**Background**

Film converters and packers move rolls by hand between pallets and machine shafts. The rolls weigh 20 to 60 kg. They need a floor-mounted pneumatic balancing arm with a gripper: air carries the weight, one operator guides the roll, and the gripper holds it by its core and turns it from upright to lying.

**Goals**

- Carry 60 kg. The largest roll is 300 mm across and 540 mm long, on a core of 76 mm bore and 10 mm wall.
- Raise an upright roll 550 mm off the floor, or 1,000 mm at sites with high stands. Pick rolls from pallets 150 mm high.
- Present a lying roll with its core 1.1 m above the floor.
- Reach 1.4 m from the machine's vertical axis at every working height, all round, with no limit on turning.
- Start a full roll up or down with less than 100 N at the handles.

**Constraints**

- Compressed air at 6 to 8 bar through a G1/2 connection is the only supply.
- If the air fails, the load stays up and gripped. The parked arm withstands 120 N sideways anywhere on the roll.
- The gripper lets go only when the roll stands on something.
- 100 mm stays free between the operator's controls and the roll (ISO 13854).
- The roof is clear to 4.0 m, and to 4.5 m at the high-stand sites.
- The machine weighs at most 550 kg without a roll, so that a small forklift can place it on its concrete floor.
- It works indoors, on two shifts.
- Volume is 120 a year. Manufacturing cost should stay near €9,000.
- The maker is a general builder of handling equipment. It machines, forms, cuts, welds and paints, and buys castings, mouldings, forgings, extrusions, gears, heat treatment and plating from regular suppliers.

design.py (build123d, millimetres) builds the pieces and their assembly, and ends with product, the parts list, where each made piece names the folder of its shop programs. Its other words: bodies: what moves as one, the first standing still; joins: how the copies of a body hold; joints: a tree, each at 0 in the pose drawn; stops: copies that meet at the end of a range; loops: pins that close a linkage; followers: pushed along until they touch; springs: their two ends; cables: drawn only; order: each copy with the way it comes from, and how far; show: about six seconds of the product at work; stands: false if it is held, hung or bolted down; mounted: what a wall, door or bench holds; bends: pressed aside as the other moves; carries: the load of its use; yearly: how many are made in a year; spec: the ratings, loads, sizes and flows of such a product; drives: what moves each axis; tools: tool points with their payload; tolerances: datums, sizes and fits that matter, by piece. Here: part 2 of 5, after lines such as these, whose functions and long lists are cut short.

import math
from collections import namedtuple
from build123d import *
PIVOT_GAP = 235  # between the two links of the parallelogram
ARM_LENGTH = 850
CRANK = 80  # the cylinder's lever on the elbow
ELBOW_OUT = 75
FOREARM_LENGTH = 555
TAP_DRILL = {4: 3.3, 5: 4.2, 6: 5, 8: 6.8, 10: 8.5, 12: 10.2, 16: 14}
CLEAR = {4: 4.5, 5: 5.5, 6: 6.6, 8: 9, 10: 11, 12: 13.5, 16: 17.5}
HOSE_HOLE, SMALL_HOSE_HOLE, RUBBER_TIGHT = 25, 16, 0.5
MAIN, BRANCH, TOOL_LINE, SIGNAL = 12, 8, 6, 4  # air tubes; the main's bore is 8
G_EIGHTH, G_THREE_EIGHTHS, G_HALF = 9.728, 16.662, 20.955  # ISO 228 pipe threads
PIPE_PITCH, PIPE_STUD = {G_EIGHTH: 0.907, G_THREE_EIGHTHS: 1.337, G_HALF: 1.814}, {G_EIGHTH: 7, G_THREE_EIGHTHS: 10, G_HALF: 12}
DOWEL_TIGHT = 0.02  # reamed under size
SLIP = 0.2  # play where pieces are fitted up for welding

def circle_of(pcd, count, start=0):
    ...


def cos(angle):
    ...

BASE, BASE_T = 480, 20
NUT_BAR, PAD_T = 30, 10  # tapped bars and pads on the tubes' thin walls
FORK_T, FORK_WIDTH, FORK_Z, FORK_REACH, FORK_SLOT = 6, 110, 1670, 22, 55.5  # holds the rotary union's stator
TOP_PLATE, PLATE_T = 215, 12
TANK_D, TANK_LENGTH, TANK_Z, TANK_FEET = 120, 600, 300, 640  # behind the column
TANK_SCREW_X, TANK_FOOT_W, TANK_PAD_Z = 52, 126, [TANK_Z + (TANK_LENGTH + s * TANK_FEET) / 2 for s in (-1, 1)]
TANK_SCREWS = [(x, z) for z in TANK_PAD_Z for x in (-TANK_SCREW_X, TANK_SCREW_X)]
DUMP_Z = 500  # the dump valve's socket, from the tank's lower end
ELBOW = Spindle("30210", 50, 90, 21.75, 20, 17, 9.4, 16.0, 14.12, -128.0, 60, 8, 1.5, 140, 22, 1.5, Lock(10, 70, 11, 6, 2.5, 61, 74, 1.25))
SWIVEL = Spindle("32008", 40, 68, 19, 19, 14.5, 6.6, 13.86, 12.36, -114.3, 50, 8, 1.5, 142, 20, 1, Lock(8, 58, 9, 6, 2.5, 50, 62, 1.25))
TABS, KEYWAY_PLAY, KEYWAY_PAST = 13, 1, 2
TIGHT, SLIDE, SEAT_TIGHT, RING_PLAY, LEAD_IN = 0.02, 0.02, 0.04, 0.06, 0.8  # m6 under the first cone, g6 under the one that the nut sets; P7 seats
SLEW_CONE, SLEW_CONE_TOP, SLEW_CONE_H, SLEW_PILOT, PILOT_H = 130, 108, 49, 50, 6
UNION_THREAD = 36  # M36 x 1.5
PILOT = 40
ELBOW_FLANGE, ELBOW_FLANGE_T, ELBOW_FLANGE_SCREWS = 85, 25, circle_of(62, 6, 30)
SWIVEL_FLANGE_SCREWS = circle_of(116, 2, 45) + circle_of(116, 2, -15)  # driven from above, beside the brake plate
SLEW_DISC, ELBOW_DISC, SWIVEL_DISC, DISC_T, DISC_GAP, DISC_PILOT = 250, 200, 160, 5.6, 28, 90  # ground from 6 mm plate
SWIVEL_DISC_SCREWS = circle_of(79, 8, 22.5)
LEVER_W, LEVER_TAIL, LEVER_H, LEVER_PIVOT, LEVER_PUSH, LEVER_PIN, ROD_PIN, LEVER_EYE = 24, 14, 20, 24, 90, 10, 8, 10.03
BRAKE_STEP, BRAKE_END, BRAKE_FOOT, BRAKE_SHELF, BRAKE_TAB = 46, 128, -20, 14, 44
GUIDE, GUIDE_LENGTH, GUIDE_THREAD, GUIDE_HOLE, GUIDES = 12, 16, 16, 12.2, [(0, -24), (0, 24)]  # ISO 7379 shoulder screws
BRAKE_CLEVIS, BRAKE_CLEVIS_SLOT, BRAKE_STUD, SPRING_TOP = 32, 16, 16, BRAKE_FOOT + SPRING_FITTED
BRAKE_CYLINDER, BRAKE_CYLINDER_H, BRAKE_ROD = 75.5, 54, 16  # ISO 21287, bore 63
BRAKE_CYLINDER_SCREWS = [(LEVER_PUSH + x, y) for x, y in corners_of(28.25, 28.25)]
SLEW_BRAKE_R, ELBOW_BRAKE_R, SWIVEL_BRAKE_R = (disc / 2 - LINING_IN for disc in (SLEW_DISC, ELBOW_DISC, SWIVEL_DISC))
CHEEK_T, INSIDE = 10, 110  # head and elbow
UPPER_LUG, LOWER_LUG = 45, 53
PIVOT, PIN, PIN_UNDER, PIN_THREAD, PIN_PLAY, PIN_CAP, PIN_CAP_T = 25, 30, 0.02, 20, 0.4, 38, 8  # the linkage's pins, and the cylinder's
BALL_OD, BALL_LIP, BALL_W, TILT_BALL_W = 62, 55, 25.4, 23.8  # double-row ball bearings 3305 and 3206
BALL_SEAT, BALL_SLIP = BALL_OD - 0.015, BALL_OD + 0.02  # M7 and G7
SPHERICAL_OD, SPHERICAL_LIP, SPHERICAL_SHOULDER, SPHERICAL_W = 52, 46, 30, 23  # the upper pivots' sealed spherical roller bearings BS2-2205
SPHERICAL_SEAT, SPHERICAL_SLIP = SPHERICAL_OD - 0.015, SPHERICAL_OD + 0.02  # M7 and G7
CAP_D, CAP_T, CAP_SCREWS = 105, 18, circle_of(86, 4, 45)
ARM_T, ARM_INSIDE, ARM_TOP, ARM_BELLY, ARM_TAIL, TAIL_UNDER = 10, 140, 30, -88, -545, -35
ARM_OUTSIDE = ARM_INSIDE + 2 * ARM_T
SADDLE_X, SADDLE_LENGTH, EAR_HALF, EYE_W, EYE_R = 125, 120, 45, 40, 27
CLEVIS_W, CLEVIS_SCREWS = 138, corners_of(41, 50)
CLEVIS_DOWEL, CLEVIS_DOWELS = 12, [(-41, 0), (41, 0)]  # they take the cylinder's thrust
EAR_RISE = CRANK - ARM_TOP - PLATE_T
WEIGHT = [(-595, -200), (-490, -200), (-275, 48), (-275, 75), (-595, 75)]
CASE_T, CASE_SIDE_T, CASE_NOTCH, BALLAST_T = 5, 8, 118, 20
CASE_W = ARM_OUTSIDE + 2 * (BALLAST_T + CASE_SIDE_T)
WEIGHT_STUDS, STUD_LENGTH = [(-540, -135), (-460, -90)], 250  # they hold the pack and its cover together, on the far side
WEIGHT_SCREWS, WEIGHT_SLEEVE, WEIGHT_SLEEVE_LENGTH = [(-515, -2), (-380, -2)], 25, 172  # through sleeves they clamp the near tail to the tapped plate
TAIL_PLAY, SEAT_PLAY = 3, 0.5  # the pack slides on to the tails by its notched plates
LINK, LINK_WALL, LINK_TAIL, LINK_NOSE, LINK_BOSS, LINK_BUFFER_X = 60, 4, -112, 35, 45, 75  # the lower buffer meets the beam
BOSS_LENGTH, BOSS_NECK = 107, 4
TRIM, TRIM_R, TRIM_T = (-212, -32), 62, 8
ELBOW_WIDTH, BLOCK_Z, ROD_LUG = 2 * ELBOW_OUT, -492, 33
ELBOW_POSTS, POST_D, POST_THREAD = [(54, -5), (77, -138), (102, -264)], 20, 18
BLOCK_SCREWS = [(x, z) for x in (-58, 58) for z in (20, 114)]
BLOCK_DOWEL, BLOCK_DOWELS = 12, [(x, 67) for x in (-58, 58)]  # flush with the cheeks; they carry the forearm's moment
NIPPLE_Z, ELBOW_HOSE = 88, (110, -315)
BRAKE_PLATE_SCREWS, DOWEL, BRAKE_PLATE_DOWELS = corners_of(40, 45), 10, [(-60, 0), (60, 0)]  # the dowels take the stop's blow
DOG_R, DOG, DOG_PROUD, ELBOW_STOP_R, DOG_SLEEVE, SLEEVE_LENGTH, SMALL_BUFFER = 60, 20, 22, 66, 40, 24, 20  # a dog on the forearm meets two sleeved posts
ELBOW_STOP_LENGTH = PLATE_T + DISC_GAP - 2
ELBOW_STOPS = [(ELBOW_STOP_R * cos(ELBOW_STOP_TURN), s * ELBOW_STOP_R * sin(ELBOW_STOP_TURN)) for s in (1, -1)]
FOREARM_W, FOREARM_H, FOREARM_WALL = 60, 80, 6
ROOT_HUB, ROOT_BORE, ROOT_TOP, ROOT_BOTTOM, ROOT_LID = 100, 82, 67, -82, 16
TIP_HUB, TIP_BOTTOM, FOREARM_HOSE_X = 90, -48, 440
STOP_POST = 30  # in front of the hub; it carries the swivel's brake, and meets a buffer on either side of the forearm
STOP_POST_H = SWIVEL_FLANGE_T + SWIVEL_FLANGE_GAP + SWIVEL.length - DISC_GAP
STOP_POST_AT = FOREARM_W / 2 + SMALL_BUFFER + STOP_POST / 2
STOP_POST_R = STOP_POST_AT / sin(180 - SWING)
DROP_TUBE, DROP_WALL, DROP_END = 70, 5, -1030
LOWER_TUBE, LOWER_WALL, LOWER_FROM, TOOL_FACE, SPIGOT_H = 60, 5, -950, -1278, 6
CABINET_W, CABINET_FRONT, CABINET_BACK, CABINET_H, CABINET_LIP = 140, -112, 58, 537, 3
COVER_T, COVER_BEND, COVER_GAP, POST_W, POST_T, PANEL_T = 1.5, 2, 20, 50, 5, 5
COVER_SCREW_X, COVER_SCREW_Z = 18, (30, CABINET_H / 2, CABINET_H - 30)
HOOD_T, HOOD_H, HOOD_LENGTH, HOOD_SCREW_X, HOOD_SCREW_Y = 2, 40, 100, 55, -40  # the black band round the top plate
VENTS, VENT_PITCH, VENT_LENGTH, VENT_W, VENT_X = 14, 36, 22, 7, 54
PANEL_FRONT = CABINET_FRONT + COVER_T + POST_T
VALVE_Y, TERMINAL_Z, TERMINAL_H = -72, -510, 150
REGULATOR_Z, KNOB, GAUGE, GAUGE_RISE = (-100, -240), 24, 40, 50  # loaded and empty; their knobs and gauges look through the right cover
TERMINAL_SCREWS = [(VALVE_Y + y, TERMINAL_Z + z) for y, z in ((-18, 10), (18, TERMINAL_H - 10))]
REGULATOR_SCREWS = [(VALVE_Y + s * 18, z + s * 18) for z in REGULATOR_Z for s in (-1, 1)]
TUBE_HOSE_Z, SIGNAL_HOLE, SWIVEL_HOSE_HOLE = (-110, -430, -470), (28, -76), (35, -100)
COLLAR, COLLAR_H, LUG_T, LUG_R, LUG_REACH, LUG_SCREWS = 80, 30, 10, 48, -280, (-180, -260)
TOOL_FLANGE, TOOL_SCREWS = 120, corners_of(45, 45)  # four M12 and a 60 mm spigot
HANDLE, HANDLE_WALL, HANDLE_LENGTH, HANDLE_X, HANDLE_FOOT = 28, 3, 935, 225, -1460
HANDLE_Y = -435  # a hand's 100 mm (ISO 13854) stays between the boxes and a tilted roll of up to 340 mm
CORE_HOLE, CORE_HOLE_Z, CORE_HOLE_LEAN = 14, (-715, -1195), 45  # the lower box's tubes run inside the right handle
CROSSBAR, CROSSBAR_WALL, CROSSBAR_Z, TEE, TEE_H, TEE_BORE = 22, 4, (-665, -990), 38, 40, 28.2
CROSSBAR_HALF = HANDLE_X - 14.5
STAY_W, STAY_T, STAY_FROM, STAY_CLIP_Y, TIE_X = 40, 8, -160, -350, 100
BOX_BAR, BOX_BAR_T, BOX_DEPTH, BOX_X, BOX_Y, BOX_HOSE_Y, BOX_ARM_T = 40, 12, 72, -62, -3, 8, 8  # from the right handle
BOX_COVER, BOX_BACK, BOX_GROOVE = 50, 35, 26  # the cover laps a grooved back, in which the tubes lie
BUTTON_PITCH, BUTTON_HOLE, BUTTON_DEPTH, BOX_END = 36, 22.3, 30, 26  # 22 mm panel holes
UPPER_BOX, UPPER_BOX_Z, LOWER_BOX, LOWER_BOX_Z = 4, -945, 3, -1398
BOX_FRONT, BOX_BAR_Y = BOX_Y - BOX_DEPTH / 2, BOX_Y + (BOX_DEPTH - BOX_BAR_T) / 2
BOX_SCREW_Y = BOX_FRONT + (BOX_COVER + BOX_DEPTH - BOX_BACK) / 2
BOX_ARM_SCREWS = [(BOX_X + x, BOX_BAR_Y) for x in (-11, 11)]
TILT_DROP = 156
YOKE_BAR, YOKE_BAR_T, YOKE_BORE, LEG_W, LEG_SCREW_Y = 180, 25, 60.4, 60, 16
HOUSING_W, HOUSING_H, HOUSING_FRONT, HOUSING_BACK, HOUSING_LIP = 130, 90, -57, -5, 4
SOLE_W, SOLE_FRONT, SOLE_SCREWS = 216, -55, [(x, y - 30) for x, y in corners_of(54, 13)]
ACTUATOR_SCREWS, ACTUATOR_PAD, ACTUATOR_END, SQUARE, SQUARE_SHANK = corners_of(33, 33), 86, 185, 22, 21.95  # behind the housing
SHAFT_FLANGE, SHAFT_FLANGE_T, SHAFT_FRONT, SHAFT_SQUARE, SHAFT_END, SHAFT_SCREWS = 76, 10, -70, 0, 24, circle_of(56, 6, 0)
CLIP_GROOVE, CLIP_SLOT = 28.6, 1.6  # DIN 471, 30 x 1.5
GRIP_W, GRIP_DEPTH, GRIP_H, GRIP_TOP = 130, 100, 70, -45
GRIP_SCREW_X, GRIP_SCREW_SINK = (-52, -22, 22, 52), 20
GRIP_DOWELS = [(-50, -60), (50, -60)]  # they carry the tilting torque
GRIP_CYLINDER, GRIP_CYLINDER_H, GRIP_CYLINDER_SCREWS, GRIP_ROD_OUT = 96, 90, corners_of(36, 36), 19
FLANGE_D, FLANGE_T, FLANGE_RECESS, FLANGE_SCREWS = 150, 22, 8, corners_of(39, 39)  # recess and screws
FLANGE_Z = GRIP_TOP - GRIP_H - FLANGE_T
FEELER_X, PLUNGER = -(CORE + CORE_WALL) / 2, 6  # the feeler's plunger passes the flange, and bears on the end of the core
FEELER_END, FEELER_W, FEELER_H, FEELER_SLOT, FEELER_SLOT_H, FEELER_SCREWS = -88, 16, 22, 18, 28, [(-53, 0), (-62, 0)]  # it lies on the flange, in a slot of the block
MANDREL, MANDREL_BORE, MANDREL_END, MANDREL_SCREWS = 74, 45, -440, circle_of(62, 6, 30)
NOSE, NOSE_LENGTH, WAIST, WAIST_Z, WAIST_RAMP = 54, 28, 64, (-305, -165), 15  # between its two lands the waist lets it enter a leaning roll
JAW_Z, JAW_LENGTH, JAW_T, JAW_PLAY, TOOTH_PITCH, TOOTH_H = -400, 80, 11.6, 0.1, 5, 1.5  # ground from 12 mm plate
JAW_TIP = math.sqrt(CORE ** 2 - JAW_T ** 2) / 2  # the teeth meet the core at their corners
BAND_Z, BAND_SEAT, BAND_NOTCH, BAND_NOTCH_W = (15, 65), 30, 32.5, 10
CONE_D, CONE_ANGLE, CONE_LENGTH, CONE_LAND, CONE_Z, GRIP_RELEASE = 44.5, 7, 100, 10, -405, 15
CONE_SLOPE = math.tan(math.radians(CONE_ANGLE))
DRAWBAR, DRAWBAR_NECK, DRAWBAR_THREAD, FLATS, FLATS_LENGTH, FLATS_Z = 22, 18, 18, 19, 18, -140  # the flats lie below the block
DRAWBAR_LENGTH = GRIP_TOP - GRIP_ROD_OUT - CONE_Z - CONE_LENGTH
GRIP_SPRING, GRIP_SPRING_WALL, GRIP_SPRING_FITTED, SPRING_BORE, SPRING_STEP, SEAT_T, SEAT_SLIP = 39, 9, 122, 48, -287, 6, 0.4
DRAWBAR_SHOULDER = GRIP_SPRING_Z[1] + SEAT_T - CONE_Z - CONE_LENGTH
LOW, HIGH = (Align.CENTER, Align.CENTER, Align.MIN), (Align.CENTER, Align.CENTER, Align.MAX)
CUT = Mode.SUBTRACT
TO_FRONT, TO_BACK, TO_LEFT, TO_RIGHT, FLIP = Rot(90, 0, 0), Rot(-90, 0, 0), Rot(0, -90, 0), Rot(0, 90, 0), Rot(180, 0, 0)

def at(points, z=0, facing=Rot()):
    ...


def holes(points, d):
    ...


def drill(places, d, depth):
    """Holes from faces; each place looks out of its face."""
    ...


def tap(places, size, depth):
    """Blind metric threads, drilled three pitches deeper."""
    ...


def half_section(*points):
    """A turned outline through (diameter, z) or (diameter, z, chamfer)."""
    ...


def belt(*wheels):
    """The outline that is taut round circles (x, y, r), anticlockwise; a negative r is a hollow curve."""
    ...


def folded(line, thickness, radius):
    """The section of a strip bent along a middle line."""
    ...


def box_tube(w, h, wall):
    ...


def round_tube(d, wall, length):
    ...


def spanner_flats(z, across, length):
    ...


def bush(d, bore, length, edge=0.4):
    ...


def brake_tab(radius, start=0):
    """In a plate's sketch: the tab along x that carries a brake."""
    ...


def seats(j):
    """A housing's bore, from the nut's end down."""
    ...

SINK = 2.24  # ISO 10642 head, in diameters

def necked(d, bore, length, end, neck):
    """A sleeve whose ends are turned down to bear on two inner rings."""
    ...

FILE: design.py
def make_arm_saddle():
    with BuildPart() as saddle:
        with BuildSketch():
            Rectangle(SADDLE_LENGTH, ARM_INSIDE)
            holes(CLEVIS_SCREWS, 12)
            holes(CLEVIS_DOWELS, CLEVIS_DOWEL - DOWEL_TIGHT)
        extrude(amount=PLATE_T)
    return saddle.part


def make_clevis_base():
    with BuildPart() as base:
        with BuildSketch():
            RectangleRounded(SADDLE_LENGTH, CLEVIS_W, 8)
            holes(CLEVIS_SCREWS, CLEAR[12])
            holes(CLEVIS_DOWELS, CLEVIS_DOWEL)
        extrude(amount=PLATE_T)
    return base.part


def make_clevis_ear():
    with BuildPart() as ear:
        with BuildSketch():
            add(belt((-EAR_HALF, -EAR_RISE, 0), (EAR_HALF, -EAR_RISE, 0), (0, 0, EYE_R + 3)))
            holes([(0, 0)], PIN)
        extrude(amount=PLATE_T)
    return ear.part


# ================================================================ Counterweight
def weight_outline(inset, radius):
    with BuildSketch() as outline:
        Polygon(*WEIGHT, align=None)
        offset(amount=-inset, kind=Kind.INTERSECTION)
        fillet(outline.vertices(), radius)
    return outline.sketch


def weight_plate(inset, thickness, stud_hole=0, screw_hole=0, notched=False):
    with BuildPart() as plate:
        with BuildSketch():
            add(weight_outline(inset, CASE_T))
            if stud_hole:
                holes(WEIGHT_STUDS, stud_hole)
            if screw_hole:
                holes(WEIGHT_SCREWS, screw_hole)
            if notched:
                with Locations((ARM_TAIL - TAIL_PLAY, ARM_TOP + SEAT_PLAY)):
                    RectangleRounded(-ARM_TAIL, ARM_TOP + SEAT_PLAY - TAIL_UNDER + TAIL_PLAY, 5, align=(Align.MIN, Align.MAX), mode=CUT)
        extrude(amount=thickness)
    return plate.part


BALLAST_INSET = CASE_T + 7


def make_counterweight_side():
    return weight_plate(CASE_T + 0.2, CASE_SIDE_T)


def make_counterweight_cover():
    return weight_plate(CASE_T + 0.6, CASE_SIDE_T, CLEAR[16], WEIGHT_SLEEVE + 3)


def make_ballast_plate():
    return weight_plate(BALLAST_INSET, BALLAST_T, 18, WEIGHT_SLEEVE + 5)


def make_notched_ballast_plate():
    return weight_plate(BALLAST_INSET, BALLAST_T, 18, notched=True)


def make_tapped_ballast_plate():
    return weight_plate(BALLAST_INSET, BALLAST_T, 16, 16)


def make_counterweight_sleeve():
    return round_tube(WEIGHT_SLEEVE, 4, WEIGHT_SLEEVE_LENGTH)


HEEL, TOE, CHIN, BROW, NAPE = [Vector(p) for p in WEIGHT]
SLANT = (CHIN - TOE).normalized()
HALF_T = CASE_T / 2
INWARD = Vector(-SLANT.Y, SLANT.X) * HALF_T
CASE_TOP_LINE = [(HEEL.X + HALF_T, HEEL.Y + CASE_T), (NAPE.X + HALF_T, NAPE.Y - HALF_T), (BROW.X - HALF_T, BROW.Y - HALF_T), (CHIN.X - HALF_T, CHIN.Y + 2 * INWARD.Y)]
CASE_FLOOR_LINE = [(HEEL.X, HEEL.Y + HALF_T), (TOE.X - HALF_T * SLANT.Y / (1 + SLANT.X), TOE.Y + HALF_T), ((CHIN + INWARD).X, (CHIN + INWARD).Y)]


def make_counterweight_top():
    with BuildPart() as wrap:
        extrude(folded(CASE_TOP_LINE, CASE_T, CASE_T), CASE_W / 2, both=True)
    return wrap.part


def make_counterweight_floor():
    with BuildPart() as wrap:
        extrude(folded(CASE_FLOOR_LINE, CASE_T, CASE_T), CASE_W / 2, both=True)
        with BuildSketch(Plane(CHIN, SLANT, INWARD)):  # the notch slides over the arm's tails
            with Locations((0, -ARM_OUTSIDE / 2 - TAIL_PLAY)):
                RectangleRounded(2 * CASE_NOTCH, CASE_W, 4, align=(Align.CENTER, Align.MIN))
        extrude(amount=2 * CASE_T, both=True, mode=CUT)
    return wrap.part


# ================================================================ Levelling link
def make_link_tube():
    with BuildPart() as tube:
        with BuildSketch(Plane.YZ.offset(LINK_TAIL)):
            box_tube(LINK, LINK, LINK_WALL)
        extrude(amount=ARM_LENGTH + LINK_NOSE - LINK_TAIL)
        drill([Pos(x, -LINK / 2, 0) * TO_FRONT for x in (0, ARM_LENGTH)], LINK_BOSS + SLIP, LINK)
        drill([Pos(LINK_BUFFER_X, 0, LINK / 2)], CLEAR[8], LINK_WALL)
    return tube.part


def make_link_buffer_pad():
    with BuildPart() as pad:
        with BuildSketch():
            RectangleRounded(50, 36, 3)
            holes([(0, 0)], 8)
        extrude(amount=PAD_T)
    return pad.part


def make_link_boss():
    return necked(LINK_BOSS, PIVOT, BOSS_LENGTH, PIN_CAP, BOSS_NECK)


def make_trim_weight():
    with BuildPart() as weight:
        with BuildSketch():
            add(belt((*TRIM, TRIM_R), (-75, 0, 20)))
        extrude(amount=TRIM_T)
    return weight.part


# ================================================================ Elbow
def elbow_cheek(near):
    foot, lower = BLOCK_Z + 10, (0, -PIVOT_GAP)
    with BuildPart() as cheek:
        with BuildSketch():
            add(belt((8, foot, 8), (ELBOW_WIDTH - 8, foot, 8), (ELBOW_WIDTH - 60, -180, 60), (0, CRANK, ROD_LUG), (0, 0, UPPER_LUG), (-20, -75, -20)))
            with Locations(lower):
                Circle(LOWER_LUG)
                holes(CAP_SCREWS, 6)
            holes([(0, 0)], SPHERICAL_SLIP)
            holes([lower], BALL_SLIP)
            holes([(0, CRANK)], PIN)
            holes(ELBOW_POSTS, CLEAR[8])
            with Locations((ELBOW_OUT, BLOCK_Z)):
                holes(BLOCK_SCREWS, CLEAR[10])
                holes(BLOCK_DOWELS, BLOCK_DOWEL)
            if near:  # three-armed window round the grease nipple
                with Locations(Pos(ELBOW_OUT, BLOCK_Z + NIPPLE_Z)):
                    Circle(10, mode=CUT)
                    with PolarLocations(15, 3, 90):
                        SlotCenterToCenter(30, 12, mode=CUT)
            else:
                holes([ELBOW_HOSE], HOSE_HOLE)
        extrude(amount=CHEEK_T)
    return cheek.part


def make_near_elbow_cheek():
    return elbow_cheek(True)


def make_far_elbow_cheek():
    return elbow_cheek(False)


def make_elbow_post():
    with BuildPart() as post:
        revolve(half_section((0, -INSIDE / 2), (POST_D, -INSIDE / 2, 0.5), (POST_D, INSIDE / 2, 0.5), (0, INSIDE / 2)), Axis.Z)
        tap([Pos(0, 0, INSIDE / 2), Pos(0, 0, -INSIDE / 2) * FLIP], 8, POST_THREAD)
    return post.part


def make_elbow_block():
    with BuildPart() as block:
        Box(ELBOW_WIDTH, INSIDE, ELBOW.length, align=LOW)
        revolve(half_section((0, 0), (0, ELBOW.length), *[p[:2] for p in seats(ELBOW)]), Axis.Z, mode=CUT)
        chamfer([e for e in block.edges().filter_by(GeomType.CIRCLE) if e.center().Z < 1 or e.center().Z > ELBOW.length - 1], LEAD_IN)
        tap([place for x, z in BLOCK_SCREWS for place in sides(x, z, INSIDE / 2)], 10, 23)
        drill([place for x, z in BLOCK_DOWELS for place in sides(x, z, INSIDE / 2)], BLOCK_DOWEL - DOWEL_TIGHT, 24)
        tap(at(BRAKE_PLATE_SCREWS, 0, FLIP), 6, 16)
        drill(at(BRAKE_PLATE_DOWELS, 0, FLIP), DOWEL - DOWEL_TIGHT, 16)
        nipple = [Pos(0, -INSIDE / 2, NIPPLE_Z) * TO_FRONT]
        drill(nipple, 6, 8)
        drill(nipple, TAP_DRILL[6], INSIDE / 2)
    return block.part


def make_elbow_brake_plate():
    """Its tab, along x, stands on the far side of the elbow."""
    with BuildPart() as plate:
        with BuildSketch():
            RectangleRounded(INSIDE, ELBOW_WIDTH, 8)
            brake_tab(ELBOW_BRAKE_R)
            holes([(0, 0)], ELBOW.land + 8)
            with Locations(Rot(0, 0, -90)):
                with Locations((ELBOW_STOPS[0][0], 0)):
                    SlotCenterToCenter(2 * ELBOW_STOPS[0][1], DOG_SLEEVE, rotation=90)
                holes(BRAKE_PLATE_SCREWS, CLEAR[6])
                holes(BRAKE_PLATE_DOWELS, DOWEL)
                holes(ELBOW_STOPS, DOG + SLIP)
        extrude(amount=PLATE_T)
    return plate.part


def make_elbow_stop_post():
    return dowel(DOG, ELBOW_STOP_LENGTH)


def make_elbow_stop_dog():
    """Stands on the forearm against its hub, and reaches up through the disc."""
    return dowel(DOG, ROOT_TOP + DISC_T + DOG_PROUD - FOREARM_H / 2)


# ================================================================ Forearm
def make_forearm_tube():
    with BuildPart() as tube:
        with BuildSketch(Plane.YZ):
            box_tube(FOREARM_W, FOREARM_H, FOREARM_WALL)
        extrude(amount=FOREARM_LENGTH)
        Cylinder((ROOT_HUB + SLIP) / 2, FOREARM_H, mode=CUT)  # coped to both hubs
        with Locations((FOREARM_LENGTH, 0, 0)):
            Cylinder((TIP_HUB + SLIP) / 2, FOREARM_H, mode=CUT)
        with Locations((FOREARM_FROM, 0, 0)):
            Box(ROOT_HUB, ROOT_HUB, ROOT_HUB, align=(Align.MAX, Align.CENTER, Align.CENTER), mode=CUT)
        with Locations((FOREARM_TO, 0, 0)):
            Box(TIP_HUB, TIP_HUB, TIP_HUB, align=(Align.MIN, Align.CENTER, Align.CENTER), mode=CUT)
        drill([Pos(FOREARM_HOSE_X, 0, FOREARM_H / 2)], HOSE_HOLE, FOREARM_WALL)
        drill(sides(FOREARM_LENGTH - STOP_POST_AT, 0, FOREARM_W / 2), 6, FOREARM_WALL)
    return tube.part


FOREARM_FROM, FOREARM_TO = 41, FOREARM_LENGTH - 35  # the sawn ends leave a land beside each cope


def make_forearm_root_hub():
    with BuildPart() as hub:
        revolve(half_section((ROOT_HUB, ROOT_BOTTOM, 1), (ROOT_HUB, ROOT_TOP, 1), (PILOT, ROOT_TOP, 0.5), (PILOT, ROOT_TOP - ROOT_LID), (ROOT_BORE, ROOT_TOP - ROOT_LID), (ROOT_BORE, ROOT_BOTTOM, 1)), Axis.Z)
        drill(at(ELBOW_FLANGE_SCREWS, ROOT_TOP), CLEAR[10], ROOT_LID)
        drill([Pos(ROOT_HUB / 2, 0, 0) * TO_RIGHT], HOSE_HOLE, ROOT_HUB / 2)
    return hub.part


def make_forearm_tip_hub():
    with BuildPart() as hub:
        revolve(half_section((TIP_HUB, 0, 1), (TIP_HUB, SWIVEL.length, 1), *seats(SWIVEL)), Axis.Z)
        tap(at(SWIVEL_DISC_SCREWS, SWIVEL.length), 5, 9)
    return hub.part


# ================================================================ Drop arm and valve cabinet
def cabinet_outline():
    with Locations((0, (CABINET_FRONT + CABINET_BACK) / 2)):
        RectangleRounded(CABINET_W + 2 * CABINET_LIP, CABINET_BACK - CABINET_FRONT + 2 * CABINET_LIP, 6)


POST_PLACE = (0, -STOP_POST_R)
HOOD_SIDE, HOOD_FRONT = CABINET_W / 2 + CABINET_LIP, CABINET_FRONT - CABINET_LIP
HOOD_LINE = [(s * (HOOD_SIDE + HOOD_T / 2), y) for s, y in ((-1, HOOD_FRONT + HOOD_LENGTH), (-1, HOOD_FRONT - HOOD_T / 2), (1, HOOD_FRONT - HOOD_T / 2), (1, HOOD_FRONT + HOOD_LENGTH))]


def hood_screws(out, z):
    """Two in front and one on each side, so far out from the top plate's edge."""
    return [*[Pos(s * HOOD_SCREW_X, HOOD_FRONT - out, z) * TO_FRONT for s in (-1, 1)], *[Pos(s * (HOOD_SIDE + out), HOOD_SCREW_Y, z) * Rot(0, s * 90, 0) for s in (-1, 1)]]


def make_cabinet_top():
    with BuildPart() as plate:
        with BuildSketch():
            cabinet_outline()
            holes([(0, 0)], PILOT + 0.3)
            holes(SWIVEL_FLANGE_SCREWS, 10)
            holes([SWIVEL_HOSE_HOLE], SMALL_HOSE_HOLE)
            holes([POST_PLACE], STOP_POST + SLIP)
        extrude(amount=PLATE_T)
        tap(hood_screws(0, PLATE_T / 2), 6, 10)
    return plate.part


def make_cabinet_hood():
    with BuildPart() as hood:
        extrude(folded(HOOD_LINE, HOOD_T, HOOD_T), HOOD_H / 2, both=True)
        drill(hood_screws(HOOD_T, 0), CLEAR[6], HOOD_T)
    return hood.part


def make_swivel_stop_post():
    return dowel(STOP_POST, PLATE_T + STOP_POST_H)


def make_cabinet_bottom():
    with BuildPart() as plate:
        with BuildSketch():
            cabinet_outline()
            holes([(0, 0)], DROP_TUBE + SLIP)
            holes([SIGNAL_HOLE], HOSE_HOLE)
        extrude(amount=PLATE_T)
    return plate.part


COVER_HOLES = [(s * COVER_SCREW_X, z) for s in (-1, 1) for z in COVER_SCREW_Z]


def make_cabinet_post():
    with BuildPart() as post:
        with BuildSketch():
            Rectangle(POST_W, CABINET_H, align=(Align.CENTER, Align.MIN))
            holes(COVER_HOLES, 4)
        extrude(amount=POST_T)
    return post.part


def make_valve_panel():
    """Between the front post and the drop tube"""
    with BuildPart() as panel:
        with BuildSketch():
            with Locations((PANEL_FRONT, -PLATE_T)):
                Rectangle(-DROP_TUBE / 2 - PANEL_FRONT, CABINET_H, align=(Align.MIN, Align.MAX))
            holes(TERMINAL_SCREWS + REGULATOR_SCREWS, 5)
        extrude(amount=PANEL_T)
    return panel.part


COVER_LINE = [(x, y) for x, y in ((COVER_GAP / 2, CABINET_FRONT + COVER_T / 2), (CABINET_W / 2 - COVER_T / 2, CABINET_FRONT + COVER_T / 2),
                                  (CABINET_W / 2 - COVER_T / 2, CABINET_BACK - COVER_T / 2), (COVER_GAP / 2, CABINET_BACK - COVER_T / 2))]


def cabinet_cover(vented):
    with BuildPart() as cover:
        extrude(folded(COVER_LINE, COVER_T, COVER_BEND), CABINET_H / 2 - 0.5, both=True)
        drill([Pos(COVER_SCREW_X, CABINET_FRONT, z - CABINET_H / 2) * TO_FRONT for z in COVER_SCREW_Z], 5, CABINET_BACK - CABINET_FRONT)
        if vented:  # the valves' exhaust leaves here
            with BuildSketch(Plane.XZ.offset(-CABINET_FRONT)):
                with Locations((VENT_X, 0)):
                    with GridLocations(0, VENT_PITCH, 1, VENTS):
                        SlotOverall(VENT_LENGTH, VENT_W, rotation=90)
            extrude(amount=-COVER_T, mode=CUT)
        else:
            knobs = [Pos(CABINET_W / 2, VALVE_Y, z + PLATE_T + CABINET_H / 2) for z in REGULATOR_Z]
            drill([knob * TO_RIGHT for knob in knobs], KNOB + 4, COVER_T)
            drill([knob * Pos(0, 0, GAUGE_RISE) * TO_RIGHT for knob in knobs], GAUGE - 4, COVER_T)
    return cover.part


def make_right_cabinet_cover():
    return cabinet_cover(False)


def make_left_cabinet_cover():
    return cabinet_cover(True)


def make_drop_tube():
    with BuildPart() as tube:
        with BuildSketch(Plane.XY.offset(DROP_END)):
            Circle(DROP_TUBE / 2)
            Circle(DROP_TUBE / 2 - DROP_WALL, mode=CUT)
        extrude(amount=-PLATE_T - DROP_END)
        drill([Pos(DROP_TUBE / 2, 0, z) * TO_RIGHT for z in TUBE_HOSE_Z], HOSE_HOLE, DROP_TUBE / 2)
    return tube.part


LOWER_LENGTH = LOWER_FROM - TOOL_FACE + SPIGOT_H


def make_lower_drop_tube():
    bore, spigot, shoulder = LOWER_TUBE - 2 * LOWER_WALL, LOWER_TUBE - SLIP, LOWER_LENGTH - (LOWER_FROM - DROP_END)
    with BuildPart() as tube:
        revolve(half_section((bore, 0), (LOWER_TUBE, 0), (LOWER_TUBE, shoulder - 2), (spigot, shoulder - 1), (spigot, LOWER_LENGTH, 1), (bore, LOWER_LENGTH)), Axis.Z)
    return tube.part


def make_drop_collar():
    return bush(COLLAR, DROP_TUBE + SLIP, COLLAR_H, 0.5)


def make_handle_lug():
    with BuildPart() as lug:
        with BuildSketch():
            add(belt((0, LUG_REACH + STAY_W / 2, STAY_W / 2), (0, 0, LUG_R)))
            holes([(0, 0)], DROP_TUBE + SLIP)
            holes([(0, y) for y in LUG_SCREWS], 8)
        extrude(amount=LUG_T)
    return lug.part


def make_tool_flange():
    with BuildPart() as flange:
        with BuildSketch():
            RectangleRounded(TOOL_FLANGE, TOOL_FLANGE, 12)
            holes([(0, 0)], LOWER_TUBE + SLIP)
            holes(TOOL_SCREWS, CLEAR[12])
        extrude(amount=PLATE_T)
    return flange.part


# ================================================================ Handles and button boxes
def make_handle():
    return round_tube(HANDLE, HANDLE_WALL, HANDLE_LENGTH)


CORE_HOLES = [Pos((HANDLE_WALL - HANDLE) / 2, 0, z - HANDLE_FOOT) * Rot(0, turn, 0) for z, turn in zip(CORE_HOLE_Z, (-CORE_HOLE_LEAN, CORE_HOLE_LEAN - 180))]


def make_right_handle():
    with BuildPart() as handle:
        add(make_handle())
        with Locations(*CORE_HOLES):
            Cylinder(CORE_HOLE / 2, 22, mode=CUT)
    return handle.part


def make_crossbar():
    return round_tube(CROSSBAR, CROSSBAR_WALL, 2 * CROSSBAR_HALF)


def make_handle_tee():
    with BuildPart() as tee:
        revolve(half_section((TEE_BORE, -TEE_H / 2, 0.4), (TEE, -TEE_H / 2, 1), (TEE, TEE_H / 2, 1), (TEE_BORE, TEE_H / 2, 0.4)), Axis.Z)
        drill([Pos(-TEE / 2, 0, 0) * TO_LEFT], CROSSBAR + 0.25, TEE / 2)
        drill([Pos(TEE / 2, 0, 0) * TO_RIGHT], 5, TEE / 2)
    return tee.part


STAY_END = HANDLE_Y + CROSSBAR / 2


def make_handle_stay():
    with BuildPart() as stay:
        with BuildSketch():
            with Locations((0, STAY_END)):
                Rectangle(STAY_W, STAY_FROM - STAY_END, align=(Align.CENTER, Align.MIN))
            holes([(0, y) for y in LUG_SCREWS], CLEAR[8])
        extrude(amount=STAY_T)
    return stay.part


def box_height(buttons):
    return 2 * BOX_END + (buttons - 1) * BUTTON_PITCH


def button_heights(buttons):
    return [BOX_END + k * BUTTON_PITCH for k in range(buttons)]


def box_cover_screws(buttons, half):
    return [place for z in (BOX_END, box_height(buttons) - BOX_END) for place in (Pos(BOX_X - half, BOX_SCREW_Y, z) * TO_LEFT, Pos(BOX_X + half, BOX_SCREW_Y, z) * TO_RIGHT)]


def box_back(buttons):
    with BuildPart() as back:
        with BuildSketch():
            with Locations((BOX_X, BOX_FRONT + BOX_DEPTH - BOX_BACK)):
                Rectangle(BOX_BAR, BOX_BACK, align=(Align.CENTER, Align.MIN))
                Rectangle(BOX_GROOVE, BOX_BACK - BOX_BAR_T, align=(Align.CENTER, Align.MIN), mode=CUT)
        extrude(amount=box_height(buttons))
        tap(at(BOX_ARM_SCREWS, 0, FLIP) + at(BOX_ARM_SCREWS, box_height(buttons)), 4, 11)
        drill(box_cover_screws(buttons, BOX_BAR / 2), 4, (BOX_BAR - BOX_GROOVE) / 2)
    return back.part


BOX_LINE = [(BOX_X + s * (BOX_BAR + COVER_T) / 2, y) for s, y in ((-1, BOX_FRONT + BOX_COVER), (-1, BOX_FRONT + COVER_T / 2), (1, BOX_FRONT + COVER_T / 2), (1, BOX_FRONT + BOX_COVER))]


def box_cover(buttons):
    with BuildPart() as cover:
        with BuildSketch(Plane.XY.offset(0.3)):
            add(folded(BOX_LINE, COVER_T, COVER_T))
        extrude(amount=box_height(buttons) - 0.6)
        drill([Pos(BOX_X, BOX_FRONT, z) * TO_FRONT for z in button_heights(buttons)], BUTTON_HOLE, COVER_T)
        drill(box_cover_screws(buttons, BOX_BAR / 2 + COVER_T), 5, COVER_T)
    return cover.part


def make_upper_button_box_back():
    return box_back(UPPER_BOX)


def make_lower_button_box_back():
    return box_back(LOWER_BOX)


def make_upper_button_box_cover():
    return box_cover(UPPER_BOX)


def make_lower_button_box_cover():
    return box_cover(LOWER_BOX)


BOX_EYE = 20


def make_button_box_arm():
    with BuildPart() as arm:
        with BuildSketch():
            with Locations((BOX_X, BOX_Y)):
                RectangleRounded(BOX_BAR + 2 * COVER_T, BOX_DEPTH, 3)
            Rectangle(-BOX_X, 24, align=(Align.MAX, Align.CENTER))
            Circle(BOX_EYE)
            holes([(0, 0)], HANDLE + 0.3)
            holes([(BOX_X, BOX_HOSE_Y)], SMALL_HOSE_HOLE)  # for the tubes above, and for the valves' exhaust below
            holes(BOX_ARM_SCREWS, CLEAR[4])
        extrude(amount=BOX_ARM_T)
        drill([Pos(BOX_EYE, 0, BOX_ARM_T / 2) * TO_RIGHT], 4, BOX_EYE)
    return arm.part


# ================================================================ Tilt unit
LEG_SCREW_Z = TILT_DROP - YOKE_BAR_T / 2


def make_yoke_bar():
    with BuildPart() as bar:
        with BuildSketch():
            Rectangle(YOKE_BAR, TOOL_FLANGE)
            holes([(0, 0)], YOKE_BORE)
            holes(TOOL_SCREWS, 12)
        extrude(amount=YOKE_BAR_T)
        tap([Pos(s * YOKE_BAR / 2, y, YOKE_BAR_T / 2) * Rot(0, s * 90, 0) for s in (-1, 1) for y in (-LEG_SCREW_Y, LEG_SCREW_Y)], 10, 22)
    return bar.part


def make_yoke_leg():
    with BuildPart() as leg:
        with BuildSketch() as side:
            with Locations((0, TILT_DROP)):
                Rectangle(LEG_W, TILT_DROP + HOUSING_H / 2, align=(Align.CENTER, Align.MAX))
            fillet(side.vertices().group_by(Axis.Y)[-1], 6)
            holes([(y, LEG_SCREW_Z) for y in (-LEG_SCREW_Y, LEG_SCREW_Y)], CLEAR[10])
        extrude(amount=PLATE_T)
    return leg.part


def make_yoke_sole():
    with BuildPart() as sole:
        with BuildSketch():
            with Locations((0, SOLE_FRONT)):
                RectangleRounded(SOLE_W, LEG_W / 2 + 6 - SOLE_FRONT, 5, align=(Align.CENTER, Align.MIN))
            holes(SOLE_SCREWS, CLEAR[10])
        extrude(amount=PLATE_T)
    return sole.part


HOUSING_T = HOUSING_BACK - HOUSING_FRONT
HOUSING_SINK = 10

def make_tilt_housing():
    """z runs from its back, where the actuator sits, toward the operator."""
    with BuildPart() as housing:
        Box(HOUSING_W, HOUSING_H, HOUSING_T, align=LOW)
        drill([FLIP], BALL_SEAT, HOUSING_T - HOUSING_LIP)
        chamfer(housing.edges().filter_by(GeomType.CIRCLE).sort_by(Axis.Z)[0], LEAD_IN)
        drill([FLIP], BALL_LIP, HOUSING_T)
        drill(at(ACTUATOR_SCREWS, HOUSING_T), CLEAR[8], HOUSING_T)
        drill(at(ACTUATOR_SCREWS, HOUSING_T), 15, HOUSING_SINK)
        tap([Pos(x, -HOUSING_H / 2, HOUSING_BACK - y) * TO_FRONT for x, y in SOLE_SCREWS], 10, 22)
    return housing.part


TILT_BEARINGS = [HOUSING_FRONT + HOUSING_LIP + k * TILT_BALL_W for k in range(3)]


def make_tilt_shaft():
    """z runs toward the actuator."""
    back, shoulder, clip = SHAFT_FRONT + SHAFT_FLANGE_T, TILT_BEARINGS[0], TILT_BEARINGS[2]
    with BuildPart() as shaft:
        revolve(half_section((0, SHAFT_FRONT - PILOT_H), (PIN - 0.05, SHAFT_FRONT - PILOT_H, 1), (PIN - 0.05, SHAFT_FRONT), (SHAFT_FLANGE, SHAFT_FRONT, 0.5), (SHAFT_FLANGE, back, 0.5), (PIN_CAP, back), (PIN_CAP, shoulder), (PIN, shoulder),
                             (PIN, clip), (CLIP_GROOVE, clip), (CLIP_GROOVE, clip + CLIP_SLOT), (PIN, clip + CLIP_SLOT), (PIN, SHAFT_END, 1), (0, SHAFT_END)), Axis.Z)
        with BuildSketch(Plane.XY.offset(SHAFT_SQUARE)):  # ISO 5211 square drive, 22 mm
            Circle(PIN)
            Rectangle(SQUARE_SHANK, SQUARE_SHANK, mode=CUT)
        extrude(amount=SHAFT_END - SHAFT_SQUARE, mode=CUT)
        drill(at(SHAFT_SCREWS, back), 8, SHAFT_FLANGE_T)
    return shaft.part


GRIP_SCREW_Z = GRIP_TOP - GRIP_H / 2


def make_tilt_plate():
    foot = GRIP_TOP - GRIP_H + 14
    with BuildPart() as plate:
        with BuildSketch():
            add(belt((8 - GRIP_W / 2, foot, 8), (GRIP_W / 2 - 8, foot, 8), (GRIP_W / 2 - 8, GRIP_TOP - 10, 8), (0, 0, 44), (8 - GRIP_W / 2, GRIP_TOP - 10, 8)))
            holes([(0, 0)], PIN + 0.3)
            holes([(x, GRIP_SCREW_Z) for x in GRIP_SCREW_X], 8)
            holes(GRIP_DOWELS, DOWEL)
        extrude(amount=PLATE_T)
        with Locations(*at(SHAFT_SCREWS, PLATE_T)):
            CounterSinkHole(CLEAR[8] / 2, 8 * SINK / 2, counter_sink_angle=90)
    return plate.part


# ================================================================ Core gripper
def make_gripper_block():
    with BuildPart() as block:
        Box(GRIP_W, GRIP_DEPTH, GRIP_H, align=LOW)
        drill([Pos(0, 0, GRIP_H)], HOSE_HOLE, GRIP_H)
        front = [Pos(x, -GRIP_DEPTH / 2, GRIP_H / 2) * TO_FRONT for x in GRIP_SCREW_X]
        drill(front, CLEAR[8], GRIP_DEPTH)
        drill(front, 15, GRIP_SCREW_SINK)
        tap(at(GRIP_CYLINDER_SCREWS, GRIP_H), 8, 18)
        tap(at(FLANGE_SCREWS, 0, FLIP), 8, 19)
        drill([Pos(x, GRIP_DEPTH / 2, z - GRIP_TOP + GRIP_H) * TO_BACK for x, z in GRIP_DOWELS], DOWEL - DOWEL_TIGHT, 16)
        with BuildSketch():
            SlotCenterPoint((FEELER_END, 0), (FEELER_X, 0), FEELER_SLOT)
        extrude(amount=FEELER_SLOT_H, mode=CUT)
    return block.part


FLANGE_SINK, MANDREL_SINK = 9, 7


def make_mandrel_flange():
    with BuildPart() as flange:
        revolve(half_section((FLANGE_D, 0, 2), (FLANGE_D, FLANGE_T, 1), (SPRING_BORE, FLANGE_T, 0.5), (SPRING_BORE, FLANGE_RECESS), (MANDREL + 0.05, FLANGE_RECESS), (MANDREL + 0.05, 0, 0.5)), Axis.Z)
        drill(at(FLANGE_SCREWS, 0, FLIP), CLEAR[8], FLANGE_T)
        drill(at(FLANGE_SCREWS, 0, FLIP), 15, FLANGE_SINK)
        drill(at(MANDREL_SCREWS, FLANGE_T), CLEAR[6], FLANGE_T)
        drill(at(MANDREL_SCREWS, FLANGE_T), 11, MANDREL_SINK)
        drill([Pos(FEELER_X, 0, FLANGE_T)], CLEAR[PLUNGER], FLANGE_T)
        tap(at(FEELER_SCREWS, FLANGE_T), 4, 10)
    return flange.part


MANDREL_TOP = FLANGE_Z + FLANGE_RECESS
BAND_W, SLOT_RELIEF = 4, 6


def make_mandrel():
    grooves = [p for z in (JAW_Z + z for z in BAND_Z) for p in ((MANDREL, z - BAND_W / 2), (2 * BAND_SEAT, z - BAND_W / 2), (2 * BAND_SEAT, z + BAND_W / 2), (MANDREL, z + BAND_W / 2))]
    waist = [(MANDREL, WAIST_Z[0]), (WAIST, WAIST_Z[0] + WAIST_RAMP), (WAIST, WAIST_Z[1] - WAIST_RAMP), (MANDREL, WAIST_Z[1])]
    with BuildPart() as mandrel:
        revolve(half_section((MANDREL_BORE, MANDREL_END, 0.5), (NOSE, MANDREL_END), (MANDREL, MANDREL_END + NOSE_LENGTH), *grooves, *waist, (MANDREL, MANDREL_TOP, 1),
                             (SPRING_BORE, MANDREL_TOP, 0.5), (SPRING_BORE, SPRING_STEP), (MANDREL_BORE, SPRING_STEP)), Axis.Z)
        for turn in (0, 120, 240):
            with BuildSketch(Plane.YZ.rotated((0, 0, turn))):
                with Locations((0, JAW_Z + JAW_LENGTH / 2)):
                    Rectangle(JAW_T + 2 * JAW_PLAY, JAW_LENGTH + 2 * JAW_PLAY)
                    with GridLocations(0, JAW_LENGTH + 2 * JAW_PLAY - SLOT_RELIEF, 1, 2):  # reliefs let the jaw bear on flat ends
                        SlotCenterToCenter(JAW_T + 2 * JAW_PLAY, SLOT_RELIEF)
            extrude(amount=MANDREL, mode=CUT)
        tap(at(MANDREL_SCREWS, MANDREL_TOP), 6, 15)
    return mandrel.part


def cone_radius(z):
    return CONE_D / 2 - (z - CONE_Z) * CONE_SLOPE


def make_jaw():
    """x runs out from the mandrel's axis and y up; the teeth lean up, against the roll's weight."""
    teeth = [p for k in range(round(JAW_LENGTH / TOOTH_PITCH)) for p in ((JAW_TIP - TOOTH_H, k * TOOTH_PITCH), (JAW_TIP, (k + 0.7) * TOOTH_PITCH), (JAW_TIP, (k + 0.8) * TOOTH_PITCH))]
    with BuildPart() as jaw:
        with BuildSketch() as side:
            Polygon((cone_radius(JAW_Z), 0), *teeth, (JAW_TIP - TOOTH_H, JAW_LENGTH), (cone_radius(JAW_Z + JAW_LENGTH), JAW_LENGTH), align=None)
            fillet([v for v in side.vertices() if abs(v.X + TOOTH_H - JAW_TIP) < 0.01 and 1 < v.Y < JAW_LENGTH - 1], 0.6)
            with Locations(*[(BAND_NOTCH, z) for z in BAND_Z]):
                RectangleRounded(BAND_NOTCH_W, BAND_NOTCH_W, 1, align=(Align.MIN, Align.CENTER), mode=CUT)
        extrude(amount=JAW_T)
    return jaw.part


CONE_PINS = [(-14, 0), (14, 0)]


def make_expander_cone():
    foot, top = CONE_Z - CONE_LAND, CONE_Z + CONE_LENGTH
    with BuildPart() as cone:
        revolve(half_section((0, foot), (CONE_D, foot, 1), (CONE_D, CONE_Z), (2 * cone_radius(top), top), (0, top)), Axis.Z)
        tap([Pos(0, 0, top)], 12, DRAWBAR_THREAD + 4)
        drill(at(CONE_PINS, foot, FLIP), 5, 8)  # for a pin spanner
    return cone.part


RELIEF, RELIEF_W = 9.4, 4


def make_drawbar():
    top = DRAWBAR_LENGTH
    with BuildPart() as bar:
        revolve(half_section((0, -DRAWBAR_THREAD), (12, -DRAWBAR_THREAD, 1.2), (12, -RELIEF_W), (RELIEF, -RELIEF_W), (RELIEF, 0), (DRAWBAR_NECK, 0, 0.5),
                             (DRAWBAR_NECK, DRAWBAR_SHOULDER), (DRAWBAR, DRAWBAR_SHOULDER), (DRAWBAR, top, 1), (RELIEF, top), (RELIEF, top + RELIEF_W), (12, top + RELIEF_W), (12, top + DRAWBAR_THREAD, 1.2), (0, top + DRAWBAR_THREAD)), Axis.Z)
        spanner_flats(FLATS_Z - CONE_Z - CONE_LENGTH, FLATS, FLATS_LENGTH)
    return bar.part


def make_spring_seat():
    """One lies on the step in the mandrel, the other under the drawbar's shoulder."""
    return bush(SPRING_BORE - SEAT_SLIP, DRAWBAR_NECK + SEAT_SLIP, SEAT_T, 0.3)


# ================================================================ Bought parts
KEY = {4: 3, 5: 4, 6: 5, 8: 6, 10: 8, 12: 10, 16: 14}


def screw(d, length, outline, top, key):
    with BuildPart() as part:
        revolve(half_section((0, -length), (d, -length, 0.1 * d), *outline, (0, top)), Axis.Z)
        with BuildSketch(Plane.XY.offset(top)):
            RegularPolygon(key / 2, 6, major_radius=False)
        extrude(amount=-0.45 * d, mode=CUT)
    return part.part


def cap_screw(d, length):
    head = {4: 7, 5: 8.5, 6: 10, 8: 13, 10: 16, 12: 18, 16: 24}[d]
    return screw(d, length, [(d, 0), (head, 0), (head, d, 0.09 * d)], d, KEY[d])


def button_screw(d, length):
    head, high = {4: 7.6, 6: 10.5, 8: 14, 10: 17.5}[d], 0.55 * d
    return screw(d, length, [(d, 0), (head, 0), (head, 0.15 * high), (0.9 * head, 0.42 * high), (0.7 * head, 0.8 * high), (0.5 * head, high)], high, 0.62 * d)


def sunk_screw(d, length):
    return screw(d, length, [(d, -(SINK - 1) * d / 2), (SINK * d, 0)], 0, 0.6 * d)


def set_screw(d, length):
    return screw(d, length, [(d, 0)], 0, d / 2)


def make_guide_screw():
    """Its shoulder ends on z = 0."""
    with BuildPart() as part:
        add(screw(10, GUIDE_THREAD, [(10, -3), (7.9, -3), (7.9, 0), (GUIDE, 0, 0.3), (GUIDE, GUIDE_LENGTH), (18, GUIDE_LENGTH), (18, GUIDE_LENGTH + 8, 0.7)], GUIDE_LENGTH + 8, 6))
    return part.part


def nut(d, flats, height):
    with BuildPart() as part:
        with BuildSketch():
            RegularPolygon(flats / 2, 6, major_radius=False)
            Circle(d / 2, mode=CUT)
        extrude(amount=height)
    return part.part


def make_nylon_insert_nut():
    with BuildPart() as part:
        add(nut(16, 24, 14.8))
        revolve(half_section((16, 14.8), (22.6, 14.8), (22.6, 19.6, 1.7), (16, 19.6)), Axis.Z)
    return part.part


def make_floor_anchor():
    """Stud, washer and nut above the floor; its wedge in the concrete is left out"""
    with BuildPart() as anchor:
        revolve(half_section((0, 0), (16, 0), (16, BASE_T), (30, BASE_T), (30, BASE_T + 3), (16, BASE_T + 3), (16, BASE_T + 24, 1.5), (0, BASE_T + 24)), Axis.Z)
        with BuildSketch(Plane.XY.offset(BASE_T + 3)):
            RegularPolygon(12, 6, major_radius=False)
        extrude(amount=14.8)
    return anchor.part


def dowel(d, length, z=0):
    with BuildPart() as part:
        revolve(half_section((0, z), (d, z, 0.1 * d), (d, z + length, 0.1 * d), (0, z + length)), Axis.Z)
    return part.part


def taper_cup(j):
    slope = math.tan(math.radians(j.angle))
    with BuildPart() as ring:
        revolve(half_section((0.1 - 2 * j.apex * slope, 0), (j.od, 0, 1), (j.od, j.cup), (0.1 + 2 * (j.cup - j.apex) * slope, j.cup)), Axis.Z)
    return ring.part


def taper_cone(j):
    """With its rollers and cage."""
    low, high = j.width - 0.87 * j.cone, j.width - 0.19 * j.cone
    small, large = (2 * (z - j.apex) * math.tan(math.radians(2 * j.lean - j.angle)) + rib * j.roller for z, rib in ((low, 0.24), (high, 0.7)))
    rollers = [(2 * (z - j.apex) * math.tan(math.radians(j.angle)) + 0.04, z) for z in (low, high)]
    with BuildPart() as ring:
        revolve(half_section((j.bore, j.width - j.cone), (small, j.width - j.cone), (small, low), *rollers, (large, high), (large, j.width), (j.bore, j.width, j.fillet + 0.1)), Axis.Z)
    return ring.part


def lip_seal(j):
    d, w = j.land, j.seal
    with BuildPart() as seal:
        revolve(half_section((d + 3, 0), (j.od, 0, 0.5), (j.od, w, 0.5), (j.od - 5, w), (j.od - 5, 0.3 * w), (d + 6, 0.3 * w), (d + 6, 0.95 * w), (d + 3, 0.95 * w), (d, 0.72 * w), (d + 3, 0.3 * w)), Axis.Z)
    return seal.part


def lock_nut(j):
    lock = j.lock
    with BuildPart() as ring:
        revolve(half_section((j.bore - SLIDE, 0), (lock.d, 0, (lock.d - lock.ring) / 2), (lock.d, lock.height, 0.5), (j.bore - SLIDE, lock.height)), Axis.Z)
        with PolarLocations(lock.d / 2, 4):
            Box(2 * lock.slot_depth, lock.slot, lock.height, align=LOW, mode=CUT)
    return ring.part


def tab_washer(j):
    """Its tongue lies along x, and the tab there is bent up into a slot of the nut; the others are drawn flat"""
    lock, outward = j.lock, (Align.MIN, Align.CENTER)
    tab, bend = lock.slot - 0.4, lock.d / 2 - lock.slot_depth + 0.1
    with BuildPart() as washer:
        with BuildSketch():
            Circle(lock.ring / 2)
            with PolarLocations(0, TABS - 1, 360 / TABS, 360 - 360 / TABS):
                Rectangle(lock.tips / 2, tab, align=outward)
            Circle(j.bore / 2 + 0.1, mode=CUT)
            with Locations((j.bore / 2 - lock.slot_depth, 0)):
                Rectangle(bend + lock.slot_depth - j.bore / 2, lock.slot, align=outward)
        extrude(amount=lock.thickness)
        with Locations((bend, 0, 0)):
            Box(lock.thickness, tab, lock.thickness + lock.height / 2, align=(*outward, Align.MIN))
    return washer.part


def inner_ring(bore, w):
    with BuildPart() as ring:
        revolve(half_section((bore, 0, 0.8), (40, 0), (40, 5), (37, 5), (37, w - 5), (40, w - 5), (40, w), (bore, w, 0.8)), Axis.Z)
    return ring.part


def outer_ring(w):
    """With the balls and both seals."""
    with BuildPart() as ring:
        revolve(half_section((40.1, 1), (53, 1), (53, 0), (BALL_OD, 0, 0.8), (BALL_OD, w, 0.8), (53, w), (53, w - 1), (40.1, w - 1), (40.1, w - 5.02), (37.1, w - 5.02), (37.1, 5.02), (40.1, 5.02)), Axis.Z)
    return ring.part


def make_upper_bearing_inner_ring():
    w, shoulder = SPHERICAL_W, SPHERICAL_SHOULDER
    with BuildPart() as ring:
        revolve(half_section((PIVOT, 0, 0.8), (shoulder, 0), (shoulder, 5), (33, 5), (33, w - 5), (shoulder, w - 5), (shoulder, w), (PIVOT, w, 0.8)), Axis.Z)
    return ring.part


def make_upper_bearing_outer_ring():
    """With the rollers and both seals."""
    w, lip, seal = SPHERICAL_W, SPHERICAL_SHOULDER + 0.1, SPHERICAL_LIP
    with BuildPart() as ring:
        revolve(half_section((lip, 1), (seal, 1), (seal, 0), (SPHERICAL_OD, 0, 0.8), (SPHERICAL_OD, w, 0.8), (seal, w), (seal, w - 1), (lip, w - 1), (lip, w - 4.98), (33.1, w - 4.98), (33.1, 4.98), (lip, 4.98)), Axis.Z)
    return ring.part


def make_circlip():
    with BuildPart() as ring:
        with BuildSketch():
            with Locations((0, 0.7)):
                Circle(CLIP_GROOVE / 2 + 2.8)
            with Locations((0, -CLIP_GROOVE / 2 - 2)):
                RectangleRounded(12, 5.5, 1)
            Circle(CLIP_GROOVE / 2, mode=CUT)
            Rectangle(4, CLIP_GROOVE, align=(Align.CENTER, Align.MAX), mode=CUT)
        extrude(amount=1.5)
    return ring.part


def buffer(d, height, thread, stud):
    with BuildPart() as part:
        revolve(half_section((0, -stud), (thread, -stud, 0.6), (thread, 0), (d, 0), (d, height, 1.5), (0, height)), Axis.Z)
    return part.part


def tube_plug(d, bore, head, depth):
    shank = 1.025 * bore  # soft, and squeezed into the bore
    with BuildPart() as plug:
        revolve(half_section((bore - 6, -depth), (shank, -depth, 1.5), (shank, 0), (d, 0), (d, head, 0.4 * head), (0, head), (0, 0), (bore - 6, 0)), Axis.Z)
    return plug.part


def grommet(hole, depth=8):
    d, bore = hole + RUBBER_TIGHT, hole - 3
    with BuildPart() as ring:
        revolve(half_section((bore, -depth), (d, -depth, 0.6), (d, 0), (hole + 5, 0), (hole + 5, 1.5, 0.6), (bore, 1.5, 0.6)), Axis.Z)
    return ring.part


CLIP_W, CLIP_H, CLIP_WALL = 22, 12.4, 1.2


def make_hose_clip():
    with BuildPart() as clip:
        Box(CLIP_W + 10, 20, CLIP_WALL, align=LOW)
        Box(CLIP_W + 2 * CLIP_WALL, 10, CLIP_H + 2 * CLIP_WALL, align=LOW)
        with Locations((0, 0, CLIP_WALL)):
            Box(CLIP_W, 10, CLIP_H, align=LOW, mode=CUT)
    return clip.part


CORE_PITCH, BUNDLE_R = 4.1, 8  # nine signal tubes, three by three


def make_cable_tie():
    """Round the crossbar, and the bundle behind it along y."""
    def loop(grow):
        return belt((0, 0, CROSSBAR / 2 + grow), (0, CROSSBAR / 2 + BUNDLE_R - 1.5, BUNDLE_R + grow))
    with BuildPart() as tie:
        with BuildSketch():
            add(loop(1.2))
            add(loop(0), mode=CUT)
        extrude(amount=2.4, both=True)
    return tie.part


def make_grease_nipple():
    with BuildPart() as nipple:
        revolve(half_section((0, -5.5), (6, -5.5, 0.6), (6, 3), (4.9, 4.4), (4.9, 5.8), (6.5, 6.8), (6.5, 7.9), (3.2, 10.5), (0, 10.5)), Axis.Z)
        with BuildSketch():
            RegularPolygon(3.5, 6, major_radius=False)
        extrude(amount=3)
    return nipple.part


def fittings(places, hose):
    """Push-in fittings on a unit; each place looks out of its face."""
    with Locations(*places):
        Cylinder(hose / 2 + 2.5, FITTING_H, align=LOW)
    drill([place * Pos(0, 0, FITTING_H) for place in places], hose, FITTING_H - 2)


def pipe_ports(places, size):
    drill(places, size, PIPE_STUD[size] + 2)


def pipe_stud(size, flats, height):
    """A unit's threaded stud below z = 0, and its hexagon above."""
    Cylinder(size / 2, PIPE_STUD[size], align=HIGH)
    extrude(Face(Wire.make_polygon(circle_of(flats / cos(30), 6))), height, dir=(0, 0, 1))


FITTING_H = 10
BRAKE_PORTS = [Pos(x, BRAKE_CYLINDER / 2, BRAKE_FOOT - 9) * TO_BACK for x in (LEVER_PUSH - 6, LEVER_PUSH + 6)]


def brake_cylinder(ports):
    """Air on the rod's side draws it in against the spring; the elbow's has a run tee in its port, the others a plain fitting."""
    with BuildPart() as body:
        with BuildSketch(Plane.XY.offset(BRAKE_FOOT)):
            with Locations((LEVER_PUSH, 0)):
                RectangleRounded(BRAKE_CYLINDER, BRAKE_CYLINDER, 5)
            holes(BRAKE_CYLINDER_SCREWS, 6.8)
            holes([(LEVER_PUSH, 0)], BRAKE_ROD + 0.2)
        extrude(amount=-BRAKE_CYLINDER_H)
        fittings(ports, SIGNAL)
    return body.part


def make_brake_rod():
    """It runs right through the cylinder, and is held by the flats on its tail while the clevis is screwed in."""
    tail = BRAKE_FOOT - BRAKE_CYLINDER_H - 10
    with BuildPart() as rod:
        with Locations((0, 0, tail)):
            Cylinder(BRAKE_ROD / 2, SPRING_TOP - tail, align=LOW)
        drill([Pos(0, 0, SPRING_TOP)], 10, BRAKE_STUD + 4)
        spanner_flats(tail, 13, 12)
    return rod.part


UNION_PORTS, UNION_BORES = [Pos(-12, 0, 82), Pos(16, 0, 82)], (-5, 9)


def make_union_rotor():
    """z runs down from the spindle's end."""
    with BuildPart() as rotor:
        revolve(half_section((0, -16), (UNION_THREAD, -16, 1), (UNION_THREAD, 0), (38, 0), (38, 40), (44, 40), (44, 50), (0, 50)), Axis.Z)
        with BuildSketch():
            RegularPolygon(23, 6, major_radius=False)
        extrude(amount=10)
        for x, hose in zip(UNION_BORES, (MAIN, SIGNAL)):
            drill([Pos(x, 0, -16) * FLIP], hose, 14)
    return rotor.part


def make_union_stator():
    """Its long flats slide in the fork, so that the union can be screwed out and drawn back through the hatch."""
    with BuildPart() as stator:
        revolve(half_section((38.1, 10.1), (66, 10.1, 1), (66, 82, 1), (0, 82), (0, 50.05), (44.1, 50.05), (44.1, 39.95), (38.1, 39.95)), Axis.Z)
        spanner_flats(54, FORK_SLOT - 0.5, 56)
        fittings(UNION_PORTS[:1], MAIN)
        fittings(UNION_PORTS[1:], SIGNAL)
    return stator.part


TANK_OFF = TANK_D / 2 + 8
TANK_PORTS = [Pos(x, TANK_OFF, TANK_LENGTH + 12) for x in (-20, 20)]
DUMP_SOCKET = Pos(0, TANK_OFF + TANK_D / 2 + 6, DUMP_Z) * TO_BACK


def make_air_tank():
    """Stands off its two feet along y; drain cock below, gauge and safety valve on top, and a G1/2 socket behind."""
    with BuildPart() as tank:
        with Locations((0, TANK_OFF, 0)):
            Cylinder(TANK_D / 2, TANK_LENGTH, align=LOW)
        fillet(tank.edges().filter_by(GeomType.CIRCLE), 28)
        with Locations((0, 0, 15), Pos(0, 0, TANK_LENGTH - 15) * Rot(0, 180, 0)):
            Box(TANK_FOOT_W, 4, 100, align=(Align.CENTER, Align.MIN, Align.CENTER))
            Box(50, 26, 30, align=(Align.CENTER, Align.MIN, Align.MIN))
        drill([Pos(x, 4, z - TANK_Z) * TO_BACK for x, z in TANK_SCREWS], CLEAR[8], 4)
        with Locations((0, TANK_OFF, 0)):
            Cylinder(7, 25, align=HIGH)
        with Locations((0, TANK_OFF, TANK_LENGTH)):
            Cylinder(30, 12, align=LOW)
            with Locations((0, -18, 12)):
                Cylinder(7, 36, align=LOW)
            with Locations((0, 18, 12)):
                Cylinder(5, 20, align=LOW)
                with Locations(Pos(0, 0, 36) * TO_BACK):
                    Cylinder(20, 18)
        fittings(TANK_PORTS, MAIN)
        with Locations(DUMP_SOCKET):
            Cylinder(16, 16, align=HIGH)
        pipe_ports([DUMP_SOCKET], G_HALF)
    return tank.part


DUMP_PILOT = Pos(0, -30, 25) * TO_FRONT
